**Background**
Panel builders, electricians and vehicle fitters close thousands of nylon cable ties a year. Pulling them by hand is slow and uneven, and side cutters leave sharp tails. We want a cable tie gun: a hand tool that pulls the tie tight and then trims its tail. The user judges the tension and decides when to cut.

**Goals**
- Take ties 3.6 to 9.5 mm wide and 1.0 to 2.5 mm thick. The smallest heads measure 4.5 mm across their shorter side.
- Let the tail be pushed in with less than 5 N, and let a strap caught by mistake be freed without cutting it.
- Pull at least 220 N from a 150 N squeeze, with no permanent set in any part.
- Draw at least 25 mm of strap per squeeze.
- Cut the largest tie with no more than 250 N at the hand.
- Last for 30,000 of the largest ties. The user must be able to renew the cutting edge with ordinary hand tools.

**Constraints**
- Volume: 50,000 a year.
- Length up to 220 mm, mass up to 350 g.
- The grip that is squeezed opens to no more than 110 mm over its ends, for gloved hands.
- Used in workshops and on damp sites, from -10 to 40 °C.
- Any fastener that the user undoes is a standard metric size.
- Factory cost: no more than 6 euros, packed.
- The maker is a general hand tool firm. It has forging, machining, moulding, presswork, welding, heat treatment, painting and assembly in house, and regular suppliers of castings, springs, turned parts, powder metal parts, plating, wire goods and fasteners.

The designer's answer:

**What the tie asks for**

There are two jobs with very different forces. Tensioning needs 220 N over at least 25 mm, which is 5.5 J, so a 150 N hand must move 37 mm or more. Cutting needs little travel but much force. The largest strap has a section of 9.5 × 2.5 = 24 mm². At about 46 MPa in shear it takes some 1,100 N, an estimate to be tested.

**Two handles that push the noses apart**

A pistol grip with a trigger could give the stroke, but it needs a housing, a slide and a link between them. At 6 euros I prefer two handles on one pivot. They don't cross, so a squeeze drives the noses apart. The lower nose holds back the tie's head and the upper one draws the strap.

The strap runs 65 mm ahead of the pivot. With handles of 120 and 125 mm, the line of the squeeze passes about 115 mm behind it when open. That gives 150 × 115 / 65 = 265 N, or about 260 N after the return spring's share, and some 280 N near the end of the stroke. A swing of 30° draws about 34 mm of strap. It ends when a step on the tension handle lands on the base handle's edge, with the handle ends still about 20 mm apart.

**A lever of its own for the cut**

The same handles could shear the strap at the nose, but that would take 1,100 × 65 / 115 = 620 N of squeeze. It would also tie the cut to the handle's position, while the user wants to choose the moment. So a short third lever straddles the base handle. Its drive pin sits 14.4 mm from its pivot and its end 84 mm away: 1,100 × 14.4 / 84 = 189 N, or about 215 N with friction.

**Three pressings of one sheet**

Forged handles would need machining at the pivots and the strap passage. Three U-channels in 1.8 mm S355 sheet come from dies that 50,000 a year can pay for, and they keep the mass down. The tension handle's grip is worst loaded some 45 mm behind the pivot, where it is about 11 mm deep. There 150 N at 75 mm gives about 125 MPa against a yield of 355.

The base handle is 16.5 mm wide. Its ears are pressed outward by a little over one thickness, so that the tension handle fits between them. The lever is 20.7 mm wide, with 0.3 mm to the base handle on each side. The tension handle's channel is only 15.5 mm wide, with 0.5 mm pads at the pivot to centre it, so it clears the lever's cheeks.

**A nose plate folded from the walls**

The base handle's walls fold inward and meet as a flat plate. Its inlet is 9.8 × 3.4 mm: wide enough for the largest strap, too narrow for the smallest head. The blade shears against the inlet's front edge and would push the two halves apart, so a laser welds the seam right through over the 5.5 mm ahead of the inlet. Taken as a simple beam, that strip sees 1,100 × 9.8 / 8 N·mm on 1.7 × 5.5² / 6 mm³, about 160 MPa. The folds run on past the lever's pivot and end in a 3.5 mm radius, which keeps a sharp notch out of the loaded wall. This costs a second press step and a weld, but saves a separate nose piece.

A head wider than the 12.9 mm between the nose's walls rests on their edges. If these sloped straight down from the tip, it would keep a stub of about 4 mm, which can scratch a hand. So from the tip back to the blade's washer the walls end level with the blade's underside, and a wide head keeps no more than a narrow one: up to 2.5 mm, the blade's thickness. This leaves the nose 4.3 mm deep. Where the walls deepen again, the strap's 280 N at 6 mm on a section modulus of 14.6 mm³ gives about 115 MPa, and the 1,100 N of the cut adds some 55, against a yield of 355.

**A pawl that grips 1 mm and 2.5 mm alike**

The strap runs between a toothed pawl and a flat nose wall. A round cam would change its wedge angle with strap thickness. I lay the teeth on a spiral that keeps it near 13°, so the strap's own pull locks the grip. At rest the teeth stand 0.5 mm from the wall, and the pawl opens to 2.6 mm. A light torsion spring holds it shut, and a horn above the nose lets a thumb free the strap.

The thrust can reach 280 / tan 13° = 1,200 N if the wall carries none of the pull. The nose wall is therefore double: each side wall folds across the front, one over the other, and each plate spans the widest strap. Its bending has still to be worked out, with the 0.1 mm gap between the plates. The pawl is pressed from powder and hardened, which gives its 15 teeth without cutting.

**A blade that comes out without drilling**

The blade is 2.5 mm O1 tool steel, hardened to 56 HRC. It slides under the nose plate on a screw whose square neck is keyed in the plate and guides the blade's slot. A washer and an M4 lock nut hold it up with 0.1 mm of play, and take up wear.

Its rear end is bent up as a tail, which a hardened sleeve on the drive pin pushes. At the heel, 1,100 N × 8 mm on 10.6 × 2.5² / 6 mm³ gives about 800 MPa, and an estimated 1,080 MPa inside the bend. The tail leans forward by 10°, so the sleeve also presses it down and takes load off the screw. The stroke is 5.8 mm and carries the edge 2.3 mm past the inlet.

To change the blade, the user unhooks the return spring, takes off nut and washer with one 7 mm spanner, squeezes the handles and lifts out the screw. The nose plate is cut back so that the blade tilts out past the sleeve.

**One spring resets blade, lever and handles**

An extension spring of 1.2 mm wire runs from the blade's tail to a tab lanced from the tension handle's back. It draws the blade back, the tail pushes the lever open, and the same pull closes the noses.

**Rivets, bought parts and finish**

The pivots are cold-headed, zinc-plated shoulder rivets. The hollow tail is rolled against a shoulder, so the joint stays free. Three are alike; a shorter one carries the pawl. The washer (ISO 7089) and lock nut (ISO 10511) are bought. The pressings are powder coated before assembly.

**Order of assembly**

1. Lay the blade under the nose plate; fit screw, washer and nut.
2. Slide on the lever and set its rivet. Drop in the sleeve and set the drive pin.
3. Put the spring in the pawl, both into the tension handle, and set the pawl rivet.
4. Nest the tension handle between the ears and set the main rivet.
5. Hook the return spring on the blade, then on its tab.
6. Squeeze the tool once on a large strap, to bed the pawl rivet in its holes.

**Check against the brief**

- Tie sizes: the inlet suits, 9.8 × 3.4 mm. The pawl's range of 0.5 to 2.6 mm leaves 0.1 mm over the thickest strap, which paint and fold tolerances can use up: that stack must be worked out, and the pawl's crest cut back to suit. The path isn't open at rest; the strap pushes the pawl aside.
- Feeding force: to be tested; estimated under 3 N. Release: met, by the horn.
- Pull: about 260 N by calculation, with the squeeze at the handle ends. A whole hand centres some 40 mm further in, where 150 × 75 / 65 = 173 N misses the 220 N, so the handles must grow by some 25 mm; the grip on a real strap is to be tested.
- No permanent set: missed to the letter. The edges of the pawl rivet's holes are expected to yield locally at the first full squeeze, by less than 0.01 mm, and then stay elastic. So the factory squeezes each tool once on a large strap, near the end of the stroke and with a little over 150 N, before it is packed; that costs some seconds of labour. Whether this counts as no set is still to be asked of the buyer; if not, the holes need thicker walls. The nose wall's bending is also still to be checked.
- Strap per squeeze: met, about 34 mm against 25.
- Cutting force: to be tested; estimated 215 N at the lever's very end, but past 250 N from 12 mm further in, so for a whole hand the lever needs some 30 mm more length.
- Life: to be tested. Estimates are 40,000 of the largest ties for the seam's weld, the weakest point, and 60,000 for the blade.
- Renewable edge and metric fastener: met.
- Length: met, 193 mm of 220. Mass: met, about 300 g of 350. Grip opening: met, 97 mm of 110 over the handle ends. The open cutter lever stands outside that span; over it the tool measures about 122 mm.
- Damp sites: to be tested. Paint and zinc protect most parts; blade, pawl, sleeve and springs rely on oil. Cold: nylon shears harder at -10 °C, so the cut is to be tested there too.
- Cost: not costed; to be priced against the 6 euros before release. One sheet gauge, riveted joints, a single return spring and no tension adjuster serve it.

One more weak spot remains: a head that rises past the blade's underside must also be pushed down by its 35° bevel, which adds 260 × tan 35° = 180 N to the cut and could take the hand past 250 N, so that has to be checked on the largest tie and allowed for in the longer lever.

design.py (build123d, millimetres) builds the pieces and their assembly, and ends with product, the parts list, where each made piece names the folder of its shop programs. Its other words: bodies: what moves as one, the first standing still; joins: how the copies of a body hold; joints: a tree, each at 0 in the pose drawn; flexible: thin and springy; stops: copies that meet at the end of a range; followers: pushed along until they touch; springs: their two ends; order: each copy with the way it comes from, and how far; show: about six seconds of the product at work; stands: false if it is held, hung or bolted down; set: formed after fitting; yearly: how many are made in a year; spec: the ratings, loads, sizes and flows of such a product.

FILE: design.py
"""The main pivot is the z axis and the nose plate runs along x."""

from math import acos, atan2, cos, degrees, exp, hypot, log, radians, sin, tan

from build123d import *


# The three pressings. An outline is a list of corners (x, y, radius) about the piece's pivot, with its back along x.
SHEET = 1.8
FOLD_R = 1.5  # inside the small folds
FOLD = SHEET + FOLD_R
HANDLE_W = 16.5
SIDE_PLAY = 0.3  # between nested walls, with room for the coat
LEVER_W = HANDLE_W + 2 * (SIDE_PLAY + SHEET)
UNTRIMMED = 40  # a channel's walls are drawn this high, then trimmed to its outline

# Pins, at rest. The upper wall takes a rivet's shank, the lower one its tail.
PAWL_PIN, LEVER_PIN, DRIVE_PIN = (-54.6, 1.3), (-31, -14), (-25.6, -0.7)
PIN_HOLE, PIN_TAIL = 5, 4
PIN_PLAY = 0.3  # off shank and tail, with room for both coats
COLLAR_PLAY = 0.2  # the collar under the head is a close slip fit once both are coated
HEAD_D, HEAD_H, HEAD_R = 8, 1.4, 0.5
HOLLOW, CLINCH, CLINCH_H = 0.65, 1.6, 0.7  # the tail's hollow and the ring that it is rolled into, in tail diameters, and the ring's height
COLLAR_R, SHANK_R, STUB_R = (PIN_HOLE - COLLAR_PLAY) / 2, (PIN_HOLE - PIN_PLAY) / 2, (PIN_TAIL - PIN_PLAY) / 2
RIVET_HEAD = [(0, HEAD_H, 0), (HEAD_D / 2, HEAD_H, HEAD_R), (HEAD_D / 2, 0, 0)]
LIFT = LEVER_W / 2 + CLINCH_H

# Base handle; its nose and ears are measured along the nose plate
BASE_ANGLE, BASE_BACK, BASE_R, BASE_END = -7.5, -25.4, 6.5, 125
PLATE_TOP, PLATE_TIP, PLATE_END, SEAM = -6.2, -72, -24.5, 0.1
PLATE_FOOT = PLATE_TOP - FOLD  # where its folds leave the walls
RUN_OUT_R, RUN_OUT_DEPTH = 3.5, SHEET / 2  # the folds run on as lips past the lever's pivot, and end in a round relief where the walls are deep
RUN_OUT = (PLATE_END, PLATE_FOOT - RUN_OUT_DEPTH + RUN_OUT_R)
INLET_X, INLET_L, INLET_W, INLET_R = -64.8, 3.4, 9.8, 0.8  # passes a strap of 9.5 x 2.5
WELD_L = INLET_X - INLET_L / 2 - PLATE_TIP  # the seam is welded right through ahead of the inlet, where the blade would spread it
ROOT_R, ROOT_DEPTH = 1, 0.1  # the weld's root lies a little hollow, so that the blade passes over it
TAIL_ROOM, TAIL_ROOM_R = 19.5, 3  # the plate is cut back between the walls, so that a worn blade tilts out past the drive sleeve
STOP_EDGE, NECK_EDGE, EAR_R, NECK_R = -3.5, -4.3, 7.5, 2.5
BOSS_R, BOSS_SLOPE, BOSS_BLEND = 8.5, 30, 4
SLOT_W, SLOT_TO = 3, 26.5
SLOT_FROM = 0
BASE_NOSE = [(-57.5, -10.5, 6),  # from the washer forward the walls end level with the blade's underside, so that a wide head keeps no longer stub
             (-68, -10.5, 1), (-68.7, -9.9, 0.6), (PLATE_TIP, -10.4, 0.7), (PLATE_TIP, PLATE_FOOT, 0), (PLATE_END, PLATE_FOOT, 0),
             (-20, STOP_EDGE, 2), (-EAR_R, STOP_EDGE, NECK_R), (-EAR_R, EAR_R, EAR_R), (EAR_R, EAR_R, EAR_R), (EAR_R, NECK_EDGE, NECK_R),
             (11, NECK_EDGE, 2), (12.5, STOP_EDGE, 2), (16.5, STOP_EDGE, 4)]
BASE_GRIP = [(24, -7.2, 25), (39, -13.7, 35), (BASE_END, -18.6, 5), (BASE_END, BASE_BACK, 0)]
SCOOP = [(-41, BASE_BACK, 0), (-46, -21, 12)]

# Tension handle; its nose is measured from the pawl pin, square to the nose wall
TENSION_ANGLE, TENSION_BACK, TENSION_R, TENSION_END = 15.3, 24.5, 4.5, 120
PAD_D, PAD_H = 9, 0.5  # embossed round the pivot: they centre it between the ears, so that it always clears the lever's cheeks
TENSION_W = HANDLE_W - 2 * PAD_H
BACK_FRONT, STEP_R = -49.7, 1.5  # the back ends short of the nose, which leaves the strap's outlet
NOSE_ANGLE, WALL_FRONT, WALL_TOP = 6.5, -16, 4.2
WALL_GAP = 0.1  # between the two plates of the nose wall
WALL_FACE = WALL_FRONT + 2 * SHEET + WALL_GAP
WALL_REACH = 4.8  # each plate passes the middle by half the widest strap
SPARE_HOLE, SPARE_D = (10.2, 7), 3
TENSION_GRIP = [(TENSION_END, 18, 4), (30, 12.7, 45), (17.8, 2.5, 1), (17.6, 1, 0.9), (13.2, -0.1, 0.9), (11.7, 2.6, 1.5)]
TENSION_EAR = [(7, 2, 1), (7, -7, 6.5), (-7, -7, 6.5)]
EAR_ROOT, NOTCH_REAR, NOTCH_FRONT, NOTCH_TOP = 47, 33, 19, 1  # the notch clears the drive sleeve
ANCHOR_X, ANCHOR_H, ANCHOR_FOOT = 24, 6, 3  # the return spring's tab, lanced without reliefs
POST_W = 2.8  # what the spring's hooks go round, on the tab and on the blade

# Cutter lever
LEVER_ANGLE, LEVER_BACK, LEVER_R, LEVER_END = -29.5, -12.6, 6, 84
LEVER_CHEEK = [(-13.4, 21.2, 7.3), (1.6, 21.2, 7.3), (8.7, 3.5, 18), (LEVER_END, -7.2, 4.2)]

# Blade, its screw and the drive sleeve
BLADE_T, BLADE_W, BLADE_EDGE, BEVEL = 2.5, 10.6, -63, 35
BLADE_R, TAIL_LEAN = 4, 10  # the tail leans forward, so that the sleeve pushes toward the screw and tips the blade less
TAIL_SHOULDER, POST_FOOT, POST_TOP, TAIL_TOP, TAIL_W, TAIL_R = 12.5, 16.5, 20, 22.5, 4.8, 0.5  # up the tail from the blade's underside
BLADE_PLAY = 0.1  # set with the lock nut, and taken up with it as the blade wears in
OVERRUN = 1.2  # of the blade's slot at each end, so that the lever's stops end the stroke
SCREW_X = -54.5
SCREW_HOLE, SQUARE_R, SCREW_HEAD_R = 4.5, 0.8, 0.9  # the plate's hole is square, and keys the screw's neck
SQUARE_W, SQUARE_L = SCREW_HOLE - PIN_PLAY, SHEET + BLADE_T - 0.5  # the neck ends short of the washer
STACK = SHEET + BLADE_T + BLADE_PLAY
THREAD_D, THREAD_PITCH, SCREW_L, WASHER_T = 4, 0.7, 10.5, 0.8  # M4, for an ISO 10511 nut and an ISO 7089 washer
SLEEVE_D, SLEEVE_L = 7, HANDLE_W

# Pawl, measured like the nose wall. Its teeth lie on a spiral, which meets every strap on the flat of that wall.
GRIP_ANGLE = 13  # between the wall's normal and the line from the bite to the pin: so flat that the strap's pull locks it
JAW_SHUT, JAW_OPEN = 0.5, 2.6  # from the teeth to the wall at the pawl's two stops
TEETH, FIRST_TOOTH, TOOTH_STEP, TOOTH_H, TOOTH_FACE = 15, 21, 4, 0.3, 0.8  # in degrees about the pin, but for the count and the height
HORN = (-9.9, 8.9, 0.4)  # a thumb draws it back to free the strap
CREST_L, CREST_R = 11, 5  # the crest is straight where it stops on the handle
PAWL_W, PAWL_BORE, HUB_R = 11.2, 4.9, 5
BELLY = [(-7.1, -6, 0.5), (-5, -HUB_R, 2), (0, -HUB_R, 0)]  # clear of the blade screw's head
RELIEF_X, RELIEF_H = -10.3, 0.7  # the teeth stand clear of the nose wall's fold
LUG_FRONT, LUG_REAR, LUG_TOP, LUG_R = 4.5, 8, 2.8, 0.6  # the lug stops on the flat of the handle's back
POCKET_H, SEAT_R, GROOVE_W, GROOVE_L, WINDOW_X, POCKET_R = 4.2, 3.5, 1.6, 7.5, 0.8, 0.5  # seat for the coil, groove for one leg, window for the other

# Springs
PAWL_WIRE, COIL_R, COIL_PITCH, COIL_TURNS = 0.6, 3, 0.7, 4
JAW_LEG, BACK_LEG, PRELOAD = 6.5, 8, 40
RETURN_WIRE, RETURN_D, RETURN_COILS, RETURN_FREE = 1.2, 8, 27, 45


def turned(corners, angle, about=(0, 0)):
    """Corners turned about the origin, then moved to a pivot."""
    c, s = cos(radians(angle)), sin(radians(angle))
    return [(about[0] + x * c - y * s, about[1] + x * s + y * c, *rest) for x, y, *rest in corners]


def on_plate(x):
    """The y, measured like the nose wall, at which a point stands on the nose plate."""
    return (PLATE_TOP - PAWL_PIN[1] - x * sin(radians(NOSE_ANGLE))) / cos(radians(NOSE_ANGLE))


# The pins as each pressing sees them
NOSE_TILT = NOSE_ANGLE - TENSION_ANGLE
[PAWL_AT] = turned([PAWL_PIN], -TENSION_ANGLE)
[LEVER_AT] = turned([LEVER_PIN], -BASE_ANGLE)
[DRIVE_AT] = turned([(DRIVE_PIN[0] - LEVER_PIN[0], DRIVE_PIN[1] - LEVER_PIN[1])], -LEVER_ANGLE)

# Stops: the lever's back meets the base handle with its front edge when open and with its end when shut
LEVER_OPEN, BACK_DEPTH, LEVER_DEPTH = radians(BASE_ANGLE - LEVER_ANGLE), LEVER_AT[1] - BASE_BACK, -LEVER_BACK - SHEET
LEVER_FRONT = (BACK_DEPTH - LEVER_DEPTH * cos(LEVER_OPEN)) / sin(LEVER_OPEN)
LEVER_SWING = degrees(LEVER_OPEN + acos(BACK_DEPTH / hypot(LEVER_END, LEVER_DEPTH)) - atan2(LEVER_END, LEVER_DEPTH))
[DRIVE_SHUT] = turned([DRIVE_AT], LEVER_ANGLE + LEVER_SWING, LEVER_PIN)
STROKE = DRIVE_PIN[0] - DRIVE_SHUT[0] + (DRIVE_PIN[1] - DRIVE_SHUT[1]) * tan(radians(TAIL_LEAN))
SQUEEZE = 30  # until the tension handle's step meets the base handle
WALL_FOOT = on_plate(WALL_FRONT)

# The pawl rests on its lug. A strap pushes it open, at most until its crest lies on the end of the handle's back.
SPIRAL = tan(radians(GRIP_ANGLE))
JAW_R = (-WALL_FACE - JAW_SHUT) / cos(radians(GRIP_ANGLE))
PAWL_OPEN = degrees(log((WALL_FACE + JAW_OPEN) / (WALL_FACE + JAW_SHUT)) / SPIRAL)
BACK_X, BACK_Y = BACK_FRONT - PAWL_AT[0], TENSION_BACK - SHEET - PAWL_AT[1]
CREST_ANGLE = -NOSE_TILT - PAWL_OPEN

# The walls' edges
BASE_SIDE = turned(BASE_NOSE, -BASE_ANGLE) + BASE_GRIP + SCOOP
TENSION_EDGE = TENSION_GRIP + TENSION_EAR + turned([(EAR_ROOT, WALL_FOOT, 1), (NOTCH_REAR, WALL_FOOT, 1), (NOTCH_REAR, NOTCH_TOP, 4),
                                                    (NOTCH_FRONT, NOTCH_TOP, 4), (NOTCH_FRONT, WALL_FOOT, 1)], NOSE_TILT, PAWL_AT)
STEP = (BACK_FRONT, PAWL_AT[1] + WALL_TOP / cos(radians(NOSE_TILT)) + (BACK_FRONT - PAWL_AT[0]) * tan(radians(NOSE_TILT)), STEP_R)
LEVER_EDGE = [(LEVER_FRONT, LEVER_BACK + LEVER_R + 2, 10), *LEVER_CHEEK]
WALL_PLATES = ((1, WALL_FRONT), (-1, WALL_FACE - SHEET))  # the side that each is folded from, and its front
ANCHOR_FLAT = ANCHOR_H + ANCHOR_FOOT - 3 * FOLD_R + radians(180) * (FOLD_R + 0.38 * SHEET)

# The blade lies under the nose plate, with its tail against the sleeve
BLADE_TOP = PLATE_TOP - SHEET - BLADE_PLAY / 2
BLADE_L = DRIVE_PIN[0] - SLEEVE_D / 2 / cos(radians(TAIL_LEAN)) + (DRIVE_PIN[1] - BLADE_TOP + BLADE_T) * tan(radians(TAIL_LEAN)) - BLADE_EDGE
MITRE = tan(radians(45 + TAIL_LEAN / 2))
GUIDE_X, GUIDE_L = SCREW_X - BLADE_EDGE + STROKE / 2, STROKE + 2 * OVERRUN  # the blade's slot, between its centres
TAIL_SIDE = [(BLADE_W / 2, TAIL_SHOULDER, 2), (POST_W / 2, POST_FOOT, 1), (POST_W / 2, POST_TOP, TAIL_R), (TAIL_W / 2, POST_TOP, TAIL_R), (TAIL_W / 2, TAIL_TOP, 1)]
TAIL = TAIL_SIDE + [(-across, y, radius) for across, y, radius in reversed(TAIL_SIDE)]

# The return spring runs from the blade's tail to the tab; the pawl spring's legs bear on the side of the pawl's groove and on the end of the handle's back
HOOK_FRONT = Vector(*turned([(-BLADE_T - RETURN_WIRE, POST_TOP - RETURN_WIRE / 2)], TAIL_LEAN, (BLADE_EDGE + BLADE_L, BLADE_TOP - BLADE_T))[0], LIFT)
HOOK_REAR = Vector(*turned([(ANCHOR_X + SHEET + RETURN_WIRE, TENSION_BACK - SHEET - ANCHOR_H + RETURN_WIRE)], TENSION_ANGLE)[0], LIFT)
RETURN_FITTED = (HOOK_REAR - HOOK_FRONT).length
[BACK_EDGE] = turned([(BACK_X, BACK_Y)], -NOSE_TILT)
LEG_TILT = degrees(atan2(SEAT_R - COIL_R - PAWL_WIRE / 2, JAW_LEG))
COIL_ANGLE = 360 * COIL_TURNS + 90 - LEG_TILT + degrees(atan2(BACK_EDGE[1], BACK_EDGE[0]) - acos((COIL_R + PAWL_WIRE / 2) / hypot(*BACK_EDGE)))
POCKET_FLOOR = POCKET_H - PAWL_W / 2

UP = (Align.CENTER, Align.CENTER, Align.MIN)


def outline(corners):
    """A polygon with a radius of its own at each corner."""
    points, ends = [Vector(x, y) for x, y, _ in corners], []
    with BuildSketch() as sketch:
        with BuildLine():
            for before, at, after, (*_, radius) in zip(points[-1:] + points, points, points[1:] + points, corners):
                come, go = (at - before).normalized(), (after - at).normalized()
                reach = radius * tan(radians(come.get_angle(go)) / 2)
                ends += [at - come * reach, at + go * reach]
                if radius:
                    TangentArc(ends[-2:], tangent=come)
            for start, end in zip(ends[1::2], ends[2::2] + ends[:1]):
                if (end - start).length > 1e-6:
                    Line(start, end)
        make_face()
    return sketch.sketch


def u_shape(back, width, radius, legs, inset):
    """A filled U, drawn as (y, z), from its back to y = legs; inset is 0 for a channel's outside and SHEET for its inside."""
    y, z = back + (inset if legs > back else -inset), width / 2 - inset
    return outline([(y, z, radius - inset), (y, -z, radius - inset), (legs, -z, 0), (legs, z, 0)])


def u_section(*sizes):
    with BuildSketch() as section:
        add(u_shape(*sizes, 0))
        add(u_shape(*sizes, SHEET), mode=Mode.SUBTRACT)
    return section.sketch


def l_section(corner, legs, radius, thickness=SHEET):
    """A folded strip: its outside corner, and how far its two legs reach from there."""
    (x, y), (dx, dy) = corner, legs
    tx, ty = thickness * dx / abs(dx), thickness * dy / abs(dy)
    return outline([(x, y, radius + thickness), (x + dx, y, 0), (x + dx, y + ty, 0), (x + tx, y + ty, radius), (x + tx, y + dy, 0), (x, y + dy, 0)])


def boss_section(inset):
    """Half the section through both ears, drawn as (radius, z)."""
    top, wall, ear = BOSS_R - inset * tan(radians(BOSS_SLOPE / 2)), HANDLE_W / 2 - inset, LEVER_W / 2 - inset
    toe = top + (ear - wall) / tan(radians(BOSS_SLOPE))
    upper = [(0, ear, 0), (top, ear, BOSS_BLEND + SHEET - inset), (toe, wall, BOSS_BLEND + inset), (toe + BOSS_BLEND / 2, wall, 0)]
    return outline(upper + [(r, -z, blend) for r, z, blend in reversed(upper)])


def rivet_holes(*places):
    with BuildPart() as holes:
        with Locations(*places):
            Cylinder(PIN_HOLE / 2, LEVER_W, align=UP)
            Cylinder(PIN_TAIL / 2, 2 * LEVER_W)
    return holes.part


def base_form(inset):
    """The base handle's channel, filled, with its ears pressed outward to take the tension handle."""
    with BuildPart() as form:
        with BuildSketch(Plane.YZ):
            add(u_shape(BASE_BACK, HANDLE_W, BASE_R, UNTRIMMED, inset))
        extrude(amount=BASE_END + UNTRIMMED, both=True)
        with BuildSketch(Plane.XZ):
            add(boss_section(inset))
        revolve(axis=Axis.Z)
    return form.part


def base_channel():
    """The base handle up to the folds of its nose plate."""
    with BuildPart() as channel:
        add(base_form(0))
        add(base_form(SHEET), mode=Mode.SUBTRACT)
        with BuildSketch():
            add(outline(BASE_SIDE))
        extrude(amount=LEVER_W, both=True, mode=Mode.INTERSECT)
        with BuildSketch(Plane.XZ.offset(-BASE_BACK)):
            with Locations(((SLOT_FROM + SLOT_TO) / 2, 0)):
                SlotOverall(SLOT_TO - SLOT_FROM, SLOT_W)
        extrude(amount=-SHEET, mode=Mode.SUBTRACT)
        with Locations(LEVER_AT):
            Hole(PIN_HOLE / 2)
        add(rivet_holes((0, 0)), mode=Mode.SUBTRACT)
    return channel.part


def plate_openings():
    """The nose plate's seam, strap inlet, screw hole and room for the blade's bend, drawn as (x, z)."""
    with BuildSketch() as openings:
        Rectangle(-2 * PLATE_TIP, SEAM)
        with Locations((INLET_X, 0)):
            RectangleRounded(INLET_L, INLET_W, INLET_R)
        with Locations((SCREW_X, 0)):
            RectangleRounded(SCREW_HOLE, SCREW_HOLE, SQUARE_R)
        with Locations((PLATE_END, 0)):
            RectangleRounded(2 * TAIL_ROOM, HANDLE_W - 2 * SHEET, TAIL_ROOM_R)
    return openings.sketch


def make_base_handle():
    nose = Rot(0, 0, -BASE_ANGLE)
    with BuildPart() as base:
        with BuildSketch(nose * Plane.YZ.offset(PLATE_TIP).location):
            add(u_section(PLATE_TOP, HANDLE_W, FOLD, PLATE_FOOT))
        extrude(amount=PLATE_END - PLATE_TIP)
        with BuildSketch(nose * Plane.XZ.offset(-PLATE_TOP).location):
            add(plate_openings())
        extrude(amount=FOLD, mode=Mode.SUBTRACT)
        with Locations(nose * Pos(PLATE_TIP, PLATE_TOP)):
            Box(WELD_L, SHEET, SEAM, align=(Align.MIN, Align.MAX, Align.CENTER))
            with Locations(Location((0, ROOT_DEPTH - SHEET - ROOT_R, 0), (0, 90, 0))):
                Cylinder(ROOT_R, WELD_L, align=UP, mode=Mode.SUBTRACT)
        add(base_channel())
        with Locations(nose * Pos(RUN_OUT)):
            Hole(RUN_OUT_R)
    return base.part


def make_tension_handle():
    nose = Pos(PAWL_AT) * Rot(0, 0, NOSE_TILT)
    with BuildPart() as handle:
        with BuildSketch(Plane.YZ.offset(BACK_FRONT - STEP_R)):
            add(u_section(TENSION_BACK, TENSION_W, TENSION_R, -UNTRIMMED))
        extrude(amount=TENSION_END - BACK_FRONT + STEP_R)
        with BuildSketch():
            wall = turned([(WALL_FRONT, WALL_FOOT, 0), (WALL_FRONT, WALL_TOP, 0)], NOSE_TILT, PAWL_AT)
            add(outline([STEP, (BACK_FRONT, TENSION_BACK, 0), (TENSION_END, TENSION_BACK, 0), *TENSION_EDGE, *wall]))
        extrude(amount=TENSION_W, both=True, mode=Mode.INTERSECT)
        # the walls run on, and fold one over the other into the nose wall
        with BuildSketch(nose * Plane.XZ.offset(-WALL_TOP).location):
            for side, front in WALL_PLATES:
                add(l_section((front, side * TENSION_W / 2), (PIN_HOLE - front, -side * (TENSION_W / 2 + WALL_REACH)), FOLD_R))
        extrude(amount=WALL_TOP - WALL_FOOT)
        # the return spring's tab is lanced from the back
        with Locations((ANCHOR_X - FOLD_R, TENSION_BACK)):
            Box(ANCHOR_FLAT, 2 * SHEET, POST_W, align=(Align.MIN, Align.CENTER, Align.CENTER), mode=Mode.SUBTRACT)
        with BuildSketch():
            add(l_section((ANCHOR_X + SHEET, TENSION_BACK), (-FOLD - SHEET, -SHEET - ANCHOR_H / 2), FOLD_R))
            add(l_section((ANCHOR_X, TENSION_BACK - 2 * SHEET - ANCHOR_H), (SHEET + ANCHOR_FOOT, SHEET + ANCHOR_H / 2), FOLD_R))
        extrude(amount=POST_W / 2, both=True)
        for mode, wall in ((Mode.ADD, TENSION_W / 2), (Mode.SUBTRACT, TENSION_W / 2 - SHEET)):
            with Locations(Plane.XY.offset(wall), Plane.YX.offset(wall)):
                Cone(PAD_D / 2 + PAD_H, PAD_D / 2, PAD_H, align=UP, mode=mode)
        Hole(PIN_HOLE / 2)
        with Locations(SPARE_HOLE):
            Hole(SPARE_D / 2)
        add(rivet_holes(PAWL_AT), mode=Mode.SUBTRACT)
    return handle.part


def make_cutter_lever():
    with BuildPart() as lever:
        with BuildSketch(Plane.YZ):
            add(u_section(LEVER_BACK, LEVER_W, LEVER_R, UNTRIMMED))
        extrude(amount=LEVER_END, both=True)
        with BuildSketch():
            add(outline([(LEVER_FRONT, LEVER_BACK, 0), *LEVER_EDGE, (LEVER_END, LEVER_BACK, 0)]))
        extrude(amount=LEVER_W, both=True, mode=Mode.INTERSECT)
        add(rivet_holes((0, 0), DRIVE_AT), mode=Mode.SUBTRACT)
    return lever.part

def make_blade():
    """Its edge is the y axis, and its flat face lies on z = 0."""
    heel = (BLADE_L, -BLADE_T)
    tail = turned([(0, 0, BLADE_R + BLADE_T), (0, TAIL_TOP, 0), (-BLADE_T, TAIL_TOP, 0), (-BLADE_T, BLADE_T * MITRE, BLADE_R)], TAIL_LEAN, heel)
    with BuildPart() as blade:
        with BuildSketch(Plane.XZ):
            add(outline([(0, 0, 0), (0, -BLADE_T, 0), *tail]))
        extrude(amount=BLADE_W / 2, both=True)
        with BuildSketch(Pos(heel[0], 0, heel[1]) * Rot(0, -TAIL_LEAN, 0) * Plane.YZ.location):
            add(outline([*TAIL, (-BLADE_W / 2, 0, 0), (BLADE_W / 2, 0, 0)]))
        extrude(amount=-BLADE_L, mode=Mode.INTERSECT)
        with BuildSketch():
            with Locations((GUIDE_X, 0)):
                SlotCenterToCenter(GUIDE_L, SCREW_HOLE)
        extrude(amount=-BLADE_T, mode=Mode.SUBTRACT)
        split(bisect_by=Plane.XY.rotated((0, BEVEL, 0)), keep=Keep.TOP)
    return blade.part


def on_spiral(angle, depth=0):
    """A corner of the pawl's jaw, so many degrees above the wall's normal."""
    return turned([(depth - JAW_R * exp(radians(angle - GRIP_ANGLE) * SPIRAL), 0, 0)], -angle)[0]

def pawl_side():
    """The steep face of each tooth looks toward the outlet."""
    tips = [FIRST_TOOTH - k * TOOTH_STEP for k in range(TEETH)]
    teeth = [corner for tip in tips for corner in (on_spiral(tip + TOOTH_FACE, TOOTH_H), on_spiral(tip))]
    crest = turned([(BACK_X, 0, 0), (BACK_X, CREST_L, CREST_R)], CREST_ANGLE)
    with BuildSketch() as side:
        add(outline([*crest, HORN, *teeth[1:], *BELLY]))
        Circle(HUB_R)
        fillet(side.vertices().sort_by_distance((-HUB_R / 2, HUB_R))[0], LUG_R)
    return side.sketch


def pawl_lug():
    """The lug, on the hub."""
    with BuildSketch() as lug:
        add(outline(turned([(0, 0, 0), (LUG_REAR - LUG_FRONT, 0, 0), (LUG_REAR, BACK_Y, LUG_R), (LUG_FRONT, BACK_Y, LUG_R)], -NOSE_TILT)))
        Circle(HUB_R)
        fillet([corner for corner in lug.vertices() if corner.Y > 0 and abs(hypot(corner.X, corner.Y) - HUB_R) < 1e-6], LUG_R)
    return lug.sketch


def spring_pocket(depth):
    with BuildPart() as pocket:
        with BuildSketch(Plane.XY.offset(POCKET_FLOOR)) as floor:
            Circle(SEAT_R)
            add(outline([(0, -SEAT_R, 0), (-GROOVE_L, -SEAT_R, GROOVE_W / 2), (-GROOVE_L, GROOVE_W - SEAT_R, GROOVE_W / 2), (0, GROOVE_W - SEAT_R, 0)]))
            with Locations(Rot(0, 0, CREST_ANGLE) * Pos(WINDOW_X, 0)):
                Rectangle(JAW_R, 3 * JAW_R, align=(Align.MIN, Align.CENTER))
            fillet([corner for corner in floor.vertices() if corner.Y > -COIL_R and abs(hypot(corner.X, corner.Y) - SEAT_R) < 1e-6], POCKET_R)
        extrude(amount=-depth)
        fillet(pocket.edges().group_by(Axis.Z)[-1], POCKET_R)
    return pocket.part


def make_pawl():
    with BuildPart() as pawl:
        with BuildSketch():
            add(pawl_side())
        extrude(amount=PAWL_W / 2, both=True)
        add(spring_pocket(POCKET_H), mode=Mode.SUBTRACT)
        with BuildSketch(Plane.XY.offset(POCKET_FLOOR)):
            add(pawl_lug())
        extrude(amount=LUG_TOP - POCKET_FLOOR)
        with Locations((RELIEF_X, 0, -PAWL_W / 2)):
            Box(JAW_R, 2 * JAW_R, RELIEF_H, align=(Align.MAX, Align.CENTER, Align.MIN), mode=Mode.SUBTRACT)
        Hole(PAWL_BORE / 2)
    return pawl.part


def rivet_body(width):
    """The half section from under the head to the shoulder."""
    return [(COLLAR_R, 0, 0), (COLLAR_R, -SHEET, 0), (SHANK_R, -SHEET - PIN_PLAY, 0), (SHANK_R, SHEET - width, 0), (STUB_R, SHEET - width, 0)]


def rivet_hollow(width):
    """The floor of the hollow in the tail, level with the wall's outer face."""
    return [(HOLLOW * STUB_R, -width, 0), (0, HOLLOW * STUB_R / 2 - width, 0)]


def rivet(width):
    """A semi-tubular shoulder rivet as set, across walls that measure width outside. Its head stands on z = 0."""
    end = -width - CLINCH_H
    ring = [(STUB_R, -width, 0), (CLINCH * STUB_R, -width, 0), (CLINCH * STUB_R, end, 0.8 * CLINCH_H), (HOLLOW * STUB_R, end, 0.8 * CLINCH_H)]
    with BuildPart() as pin:
        with BuildSketch(Plane.XZ):
            add(outline([*RIVET_HEAD, *rivet_body(width), *ring, *rivet_hollow(width)]))
        revolve(axis=Axis.Z)
    return pin.part


def make_long_rivet():
    return rivet(LEVER_W)


def make_pawl_rivet():
    return rivet(TENSION_W)


def make_blade_screw():
    """Its square neck guides the blade and can't turn in the plate, so one spanner sets the nut."""
    with BuildPart() as screw:
        Cylinder(HEAD_D / 2, HEAD_H, align=UP)
        fillet(screw.edges().sort_by(Axis.Z)[-1], SCREW_HEAD_R)
        with BuildSketch():
            RectangleRounded(SQUARE_W, SQUARE_W, SQUARE_R)
        extrude(amount=-SQUARE_L)
        with BuildSketch():
            Circle(THREAD_D / 2)
        extrude(amount=-SCREW_L)
    return screw.part


def make_drive_sleeve():
    with BuildPart() as sleeve:
        Cylinder(SLEEVE_D / 2, SLEEVE_L)
        Hole(PIN_HOLE / 2)
    return sleeve.part


def make_pawl_spring():
    """Wound left-handed, so that the leg which drives the pawl lies deepest in its pocket."""
    with BuildPart() as spring:
        with BuildLine() as wire:
            coil = Helix(COIL_PITCH, COIL_PITCH * COIL_ANGLE / 360, COIL_R, lefthand=True)
            leg = Line((COIL_R, JAW_LEG), coil @ 0)
            Line(coil @ 1, coil @ 1 + Vector(0, -BACK_LEG).rotate(Axis.Z, -COIL_ANGLE))
        with BuildSketch(Plane(leg @ 0, z_dir=leg % 0)):
            Circle(PAWL_WIRE / 2)
        sweep(path=wire.wire())
    return spring.part


def make_return_spring():
    with BuildPart() as spring:
        Cylinder(RETURN_D / 2, RETURN_FITTED, align=UP)
        Hole(RETURN_D / 2 - RETURN_WIRE)
    return spring.part


def make_washer():
    """ISO 7089 M4."""
    with BuildPart() as washer:
        Cylinder(4.5, WASHER_T, align=UP)
        Hole(2.15)
    return washer.part


def make_lock_nut():
    """ISO 10511 M4."""
    with BuildPart() as nut:
        with BuildSketch(Plane.XZ):
            add(outline([(2, 0, 0), (3.5, 0, 0), (4.1, 0.4, 0), (4.1, 2.8, 0), (3.5, 3.2, 0), (3.3, 3.2, 0), (3.3, 5, 0.6), (2.5, 5, 0), (2.5, 4.6, 0), (2, 4.6, 0)]))
        revolve(axis=Axis.Z)
        with BuildSketch():
            RegularPolygon(3.5, 6, major_radius=False)
        extrude(amount=5, mode=Mode.INTERSECT)
    return nut.part


NOSE = Location((*PAWL_PIN, LIFT), NOSE_ANGLE)
COIL = NOSE * Location((0, 0, POCKET_FLOOR - PAWL_WIRE), (180, 0, 90 - LEG_TILT))
UNDER_BLADE = Location((SCREW_X, PLATE_TOP - STACK, LIFT), (90, 0, 0))

if __name__ == "__main__":
    long_rivet = make_long_rivet()
    assembly = Compound(children=[
        Location((0, 0, LIFT), BASE_ANGLE) * make_base_handle(),  # Base handle-1
        Location((0, 0, LIFT), TENSION_ANGLE) * make_tension_handle(),  # Tension handle-1
        Location((*LEVER_PIN, LIFT), LEVER_ANGLE) * make_cutter_lever(),  # Cutter lever-1
        *[Location((*pin, LIFT + LEVER_W / 2)) * long_rivet for pin in ((0, 0), LEVER_PIN, DRIVE_PIN)],  # Long rivet
        Location((*PAWL_PIN, LIFT + TENSION_W / 2)) * make_pawl_rivet(),  # Pawl rivet-1
        NOSE * make_pawl(),  # Pawl-1
        COIL * make_pawl_spring(),  # Pawl spring-1
        Location((BLADE_EDGE, BLADE_TOP, LIFT), (-90, 0, 0)) * make_blade(),  # Blade-1
        Location((SCREW_X, PLATE_TOP, LIFT), (-90, 0, 0)) * make_blade_screw(),  # Blade screw-1
        UNDER_BLADE * make_washer(),  # Washer-1
        UNDER_BLADE * Location((0, 0, WASHER_T)) * make_lock_nut(),  # Lock nut-1
        Location((*DRIVE_PIN, LIFT)) * make_drive_sleeve(),  # Drive sleeve-1
        Location(Plane(HOOK_FRONT, x_dir=(0, 0, 1), z_dir=HOOK_REAR - HOOK_FRONT)) * make_return_spring(),  # Return spring-1
    ])

RED, YELLOW_ZINC, AS_HARDENED = "#9a0c1a paint", "#c6bf86 zinc steel", "#6c6868 steel"
JAW_LEG_TIP = (COIL * Pos(COIL_R, JAW_LEG, 0)).position
BACK_LEG_TIP = (COIL * Rot(0, 0, -COIL_ANGLE) * Pos(COIL_R, -BACK_LEG, COIL_PITCH * COIL_ANGLE / 360)).position
product = {
    "name": "Cable tie tensioner and cutter",
    "yearly": 50000,
    "pieces": {
        "Base handle": {"folder": "base_handle", "material": "structural steel S355", "finish": RED},
        "Tension handle": {"folder": "tension_handle", "material": "structural steel S355", "finish": RED},
        "Cutter lever": {"folder": "cutter_lever", "material": "structural steel S355", "finish": RED},
        "Long rivet": {"folder": "long_rivet", "material": "cold-heading steel C10C", "finish": YELLOW_ZINC, "set": True},
        "Pawl rivet": {"folder": "pawl_rivet", "material": "cold-heading steel C10C", "finish": YELLOW_ZINC, "set": True},
        "Pawl": {"folder": "pawl", "material": "sintered steel", "finish": AS_HARDENED},
        "Pawl spring": {"folder": "pawl_spring", "material": "spring steel", "finish": "steel", "flexible": True},
        "Blade": {"folder": "blade", "material": "tool steel O1", "finish": AS_HARDENED},
        "Blade screw": {"folder": "blade_screw", "material": "cold-heading steel C10C", "finish": YELLOW_ZINC,
                        "threads": [{"male": True, "d": THREAD_D, "pitch": THREAD_PITCH, "from": [0, 0, -SQUARE_L - 1.5 * THREAD_PITCH], "to": [0, 0, -SCREW_L]}]},
        "Washer": {"bought": "ISO7089 M4"},
        "Lock nut": {"bought": "ISO10511 M4"},
        "Drive sleeve": {"folder": "drive_sleeve", "material": "steel C45", "finish": AS_HARDENED},
        "Return spring": {"folder": "return_spring", "material": "spring steel", "finish": "steel"},
    },
    "bodies": {
        "base": ["Base handle-1", "Long rivet-1", "Blade screw-1", "Washer-1", "Lock nut-1"],
        "handle": ["Tension handle-1", "Pawl rivet-1"],
        "pawl": ["Pawl-1"],
        "lever": ["Cutter lever-1", "Long rivet-2", "Long rivet-3", "Drive sleeve-1"],  # the sleeve rolls on its pin
        "blade": ["Blade-1"],
    },
    # The base handle is also welded to itself, at the nose plate's seam; the weld goes with its fold
    "joins": [["Long rivet-1", "Base handle-1", "stake"], ["Long rivet-2", "Cutter lever-1", "stake"],
              ["Long rivet-3", "Cutter lever-1", "stake"], ["Pawl rivet-1", "Tension handle-1", "stake"]],
    "joints": [
        {"name": "squeeze", "type": "hinge", "on": "base", "moves": "handle", "at": [0, 0, LIFT], "axis": [0, 0, -1], "range": [0, SQUEEZE]},
        {"name": "grip", "type": "hinge", "on": "handle", "moves": "pawl", "at": [*PAWL_PIN, LIFT], "axis": [0, 0, 1], "range": [PAWL_OPEN, 0]},
        {"name": "cut", "type": "hinge", "on": "base", "moves": "lever", "at": [*LEVER_PIN, LIFT], "axis": [0, 0, 1], "range": [0, LEVER_SWING]},
        {"name": "blade", "type": "slide", "on": "base", "moves": "blade", "at": [SCREW_X, BLADE_TOP, LIFT], "axis": [-1, 0, 0], "range": [0, STROKE]},
    ],
    "stops": [
        {"joint": "squeeze", "at": 0, "between": ["Tension handle-1", "Base handle-1"]},
        {"joint": "squeeze", "at": SQUEEZE, "between": ["Tension handle-1", "Base handle-1"]},
        {"joint": "grip", "at": PAWL_OPEN, "between": ["Pawl-1", "Tension handle-1"]},
        {"joint": "grip", "at": 0, "between": ["Pawl-1", "Tension handle-1"]},
        {"joint": "cut", "at": 0, "between": ["Cutter lever-1", "Base handle-1"]},
        {"joint": "cut", "at": LEVER_SWING, "between": ["Cutter lever-1", "Base handle-1"]},
    ],
    "followers": [{"joint": "blade", "between": ["Blade-1", "Drive sleeve-1"], "toward": -1}],
    "springs": [{"copy": "Return spring-1", "from": ["blade", HOOK_FRONT], "to": ["handle", HOOK_REAR]},
                {"copy": "Pawl spring-1", "from": ["pawl", JAW_LEG_TIP], "to": ["handle", BACK_LEG_TIP]}],
    "order": [
        {"put": ["Base handle-1"]},
        {"put": ["Blade-1"], "path": [[28, 0, 0], [0, 30, 0]]},
        {"put": ["Blade screw-1"], "from": [0, 1, 0], "travel": 20},
        {"put": ["Washer-1"], "from": [0, -1, 0], "travel": 20},
        {"put": ["Lock nut-1"], "from": [0, -1, 0], "travel": 20},
        {"put": ["Cutter lever-1"], "from": [0, -1, 0], "travel": 45},
        {"put": ["Long rivet-2"], "from": [0, 0, 1], "travel": 30},
        {"put": ["Drive sleeve-1"], "from": [0, 1, 0], "travel": 25},
        {"put": ["Long rivet-3"], "from": [0, 0, 1], "travel": 30},
        {"group": "jaw", "steps": [
            {"put": ["Pawl-1"]},
            {"put": ["Pawl spring-1"], "from": [0, 0, -1], "travel": 15}]},
        {"group": "gripper", "steps": [
            {"put": ["Tension handle-1"]},
            {"put": ["@jaw"], "from": [*turned([(0, -1)], NOSE_ANGLE)[0], 0], "travel": 25},
            {"put": ["Pawl rivet-1"], "from": [0, 0, 1], "travel": 30}]},
        {"put": ["@gripper"], "from": [0, 1, 0], "travel": 40},
        {"put": ["Long rivet-1"], "from": [0, 0, 1], "travel": 30},
        {"put": ["Return spring-1"], "from": [1, 0, 0], "travel": 90},  # hooked on the blade through the open nose, then drawn back onto its tab
    ],
    "show": [{"move": {"grip": PAWL_OPEN / 2}, "seconds": 0.6},
             {"move": {"squeeze": SQUEEZE}, "seconds": 1}, {"move": {"squeeze": 0}, "seconds": 0.7}, {"move": {"squeeze": 0.8 * SQUEEZE}, "seconds": 1},
             {"move": {"cut": LEVER_SWING}, "seconds": 1}, {"move": {"cut": 0}, "seconds": 0.7}, {"move": {"squeeze": 0}, "seconds": 0.7}, {"move": {"grip": 0}, "seconds": 0.4}],
    "stands": False,
    "spec": {"size": [195, None, None], "grams": 300,
             "work": [{"drive": "cut", "by": "hand", "out": "blade", "travel": 5.7, "newtons": 1100}],
             "loads": [{"joint": "squeeze", "newtons": 150}, {"joint": "cut", "newtons": 220}]},
}
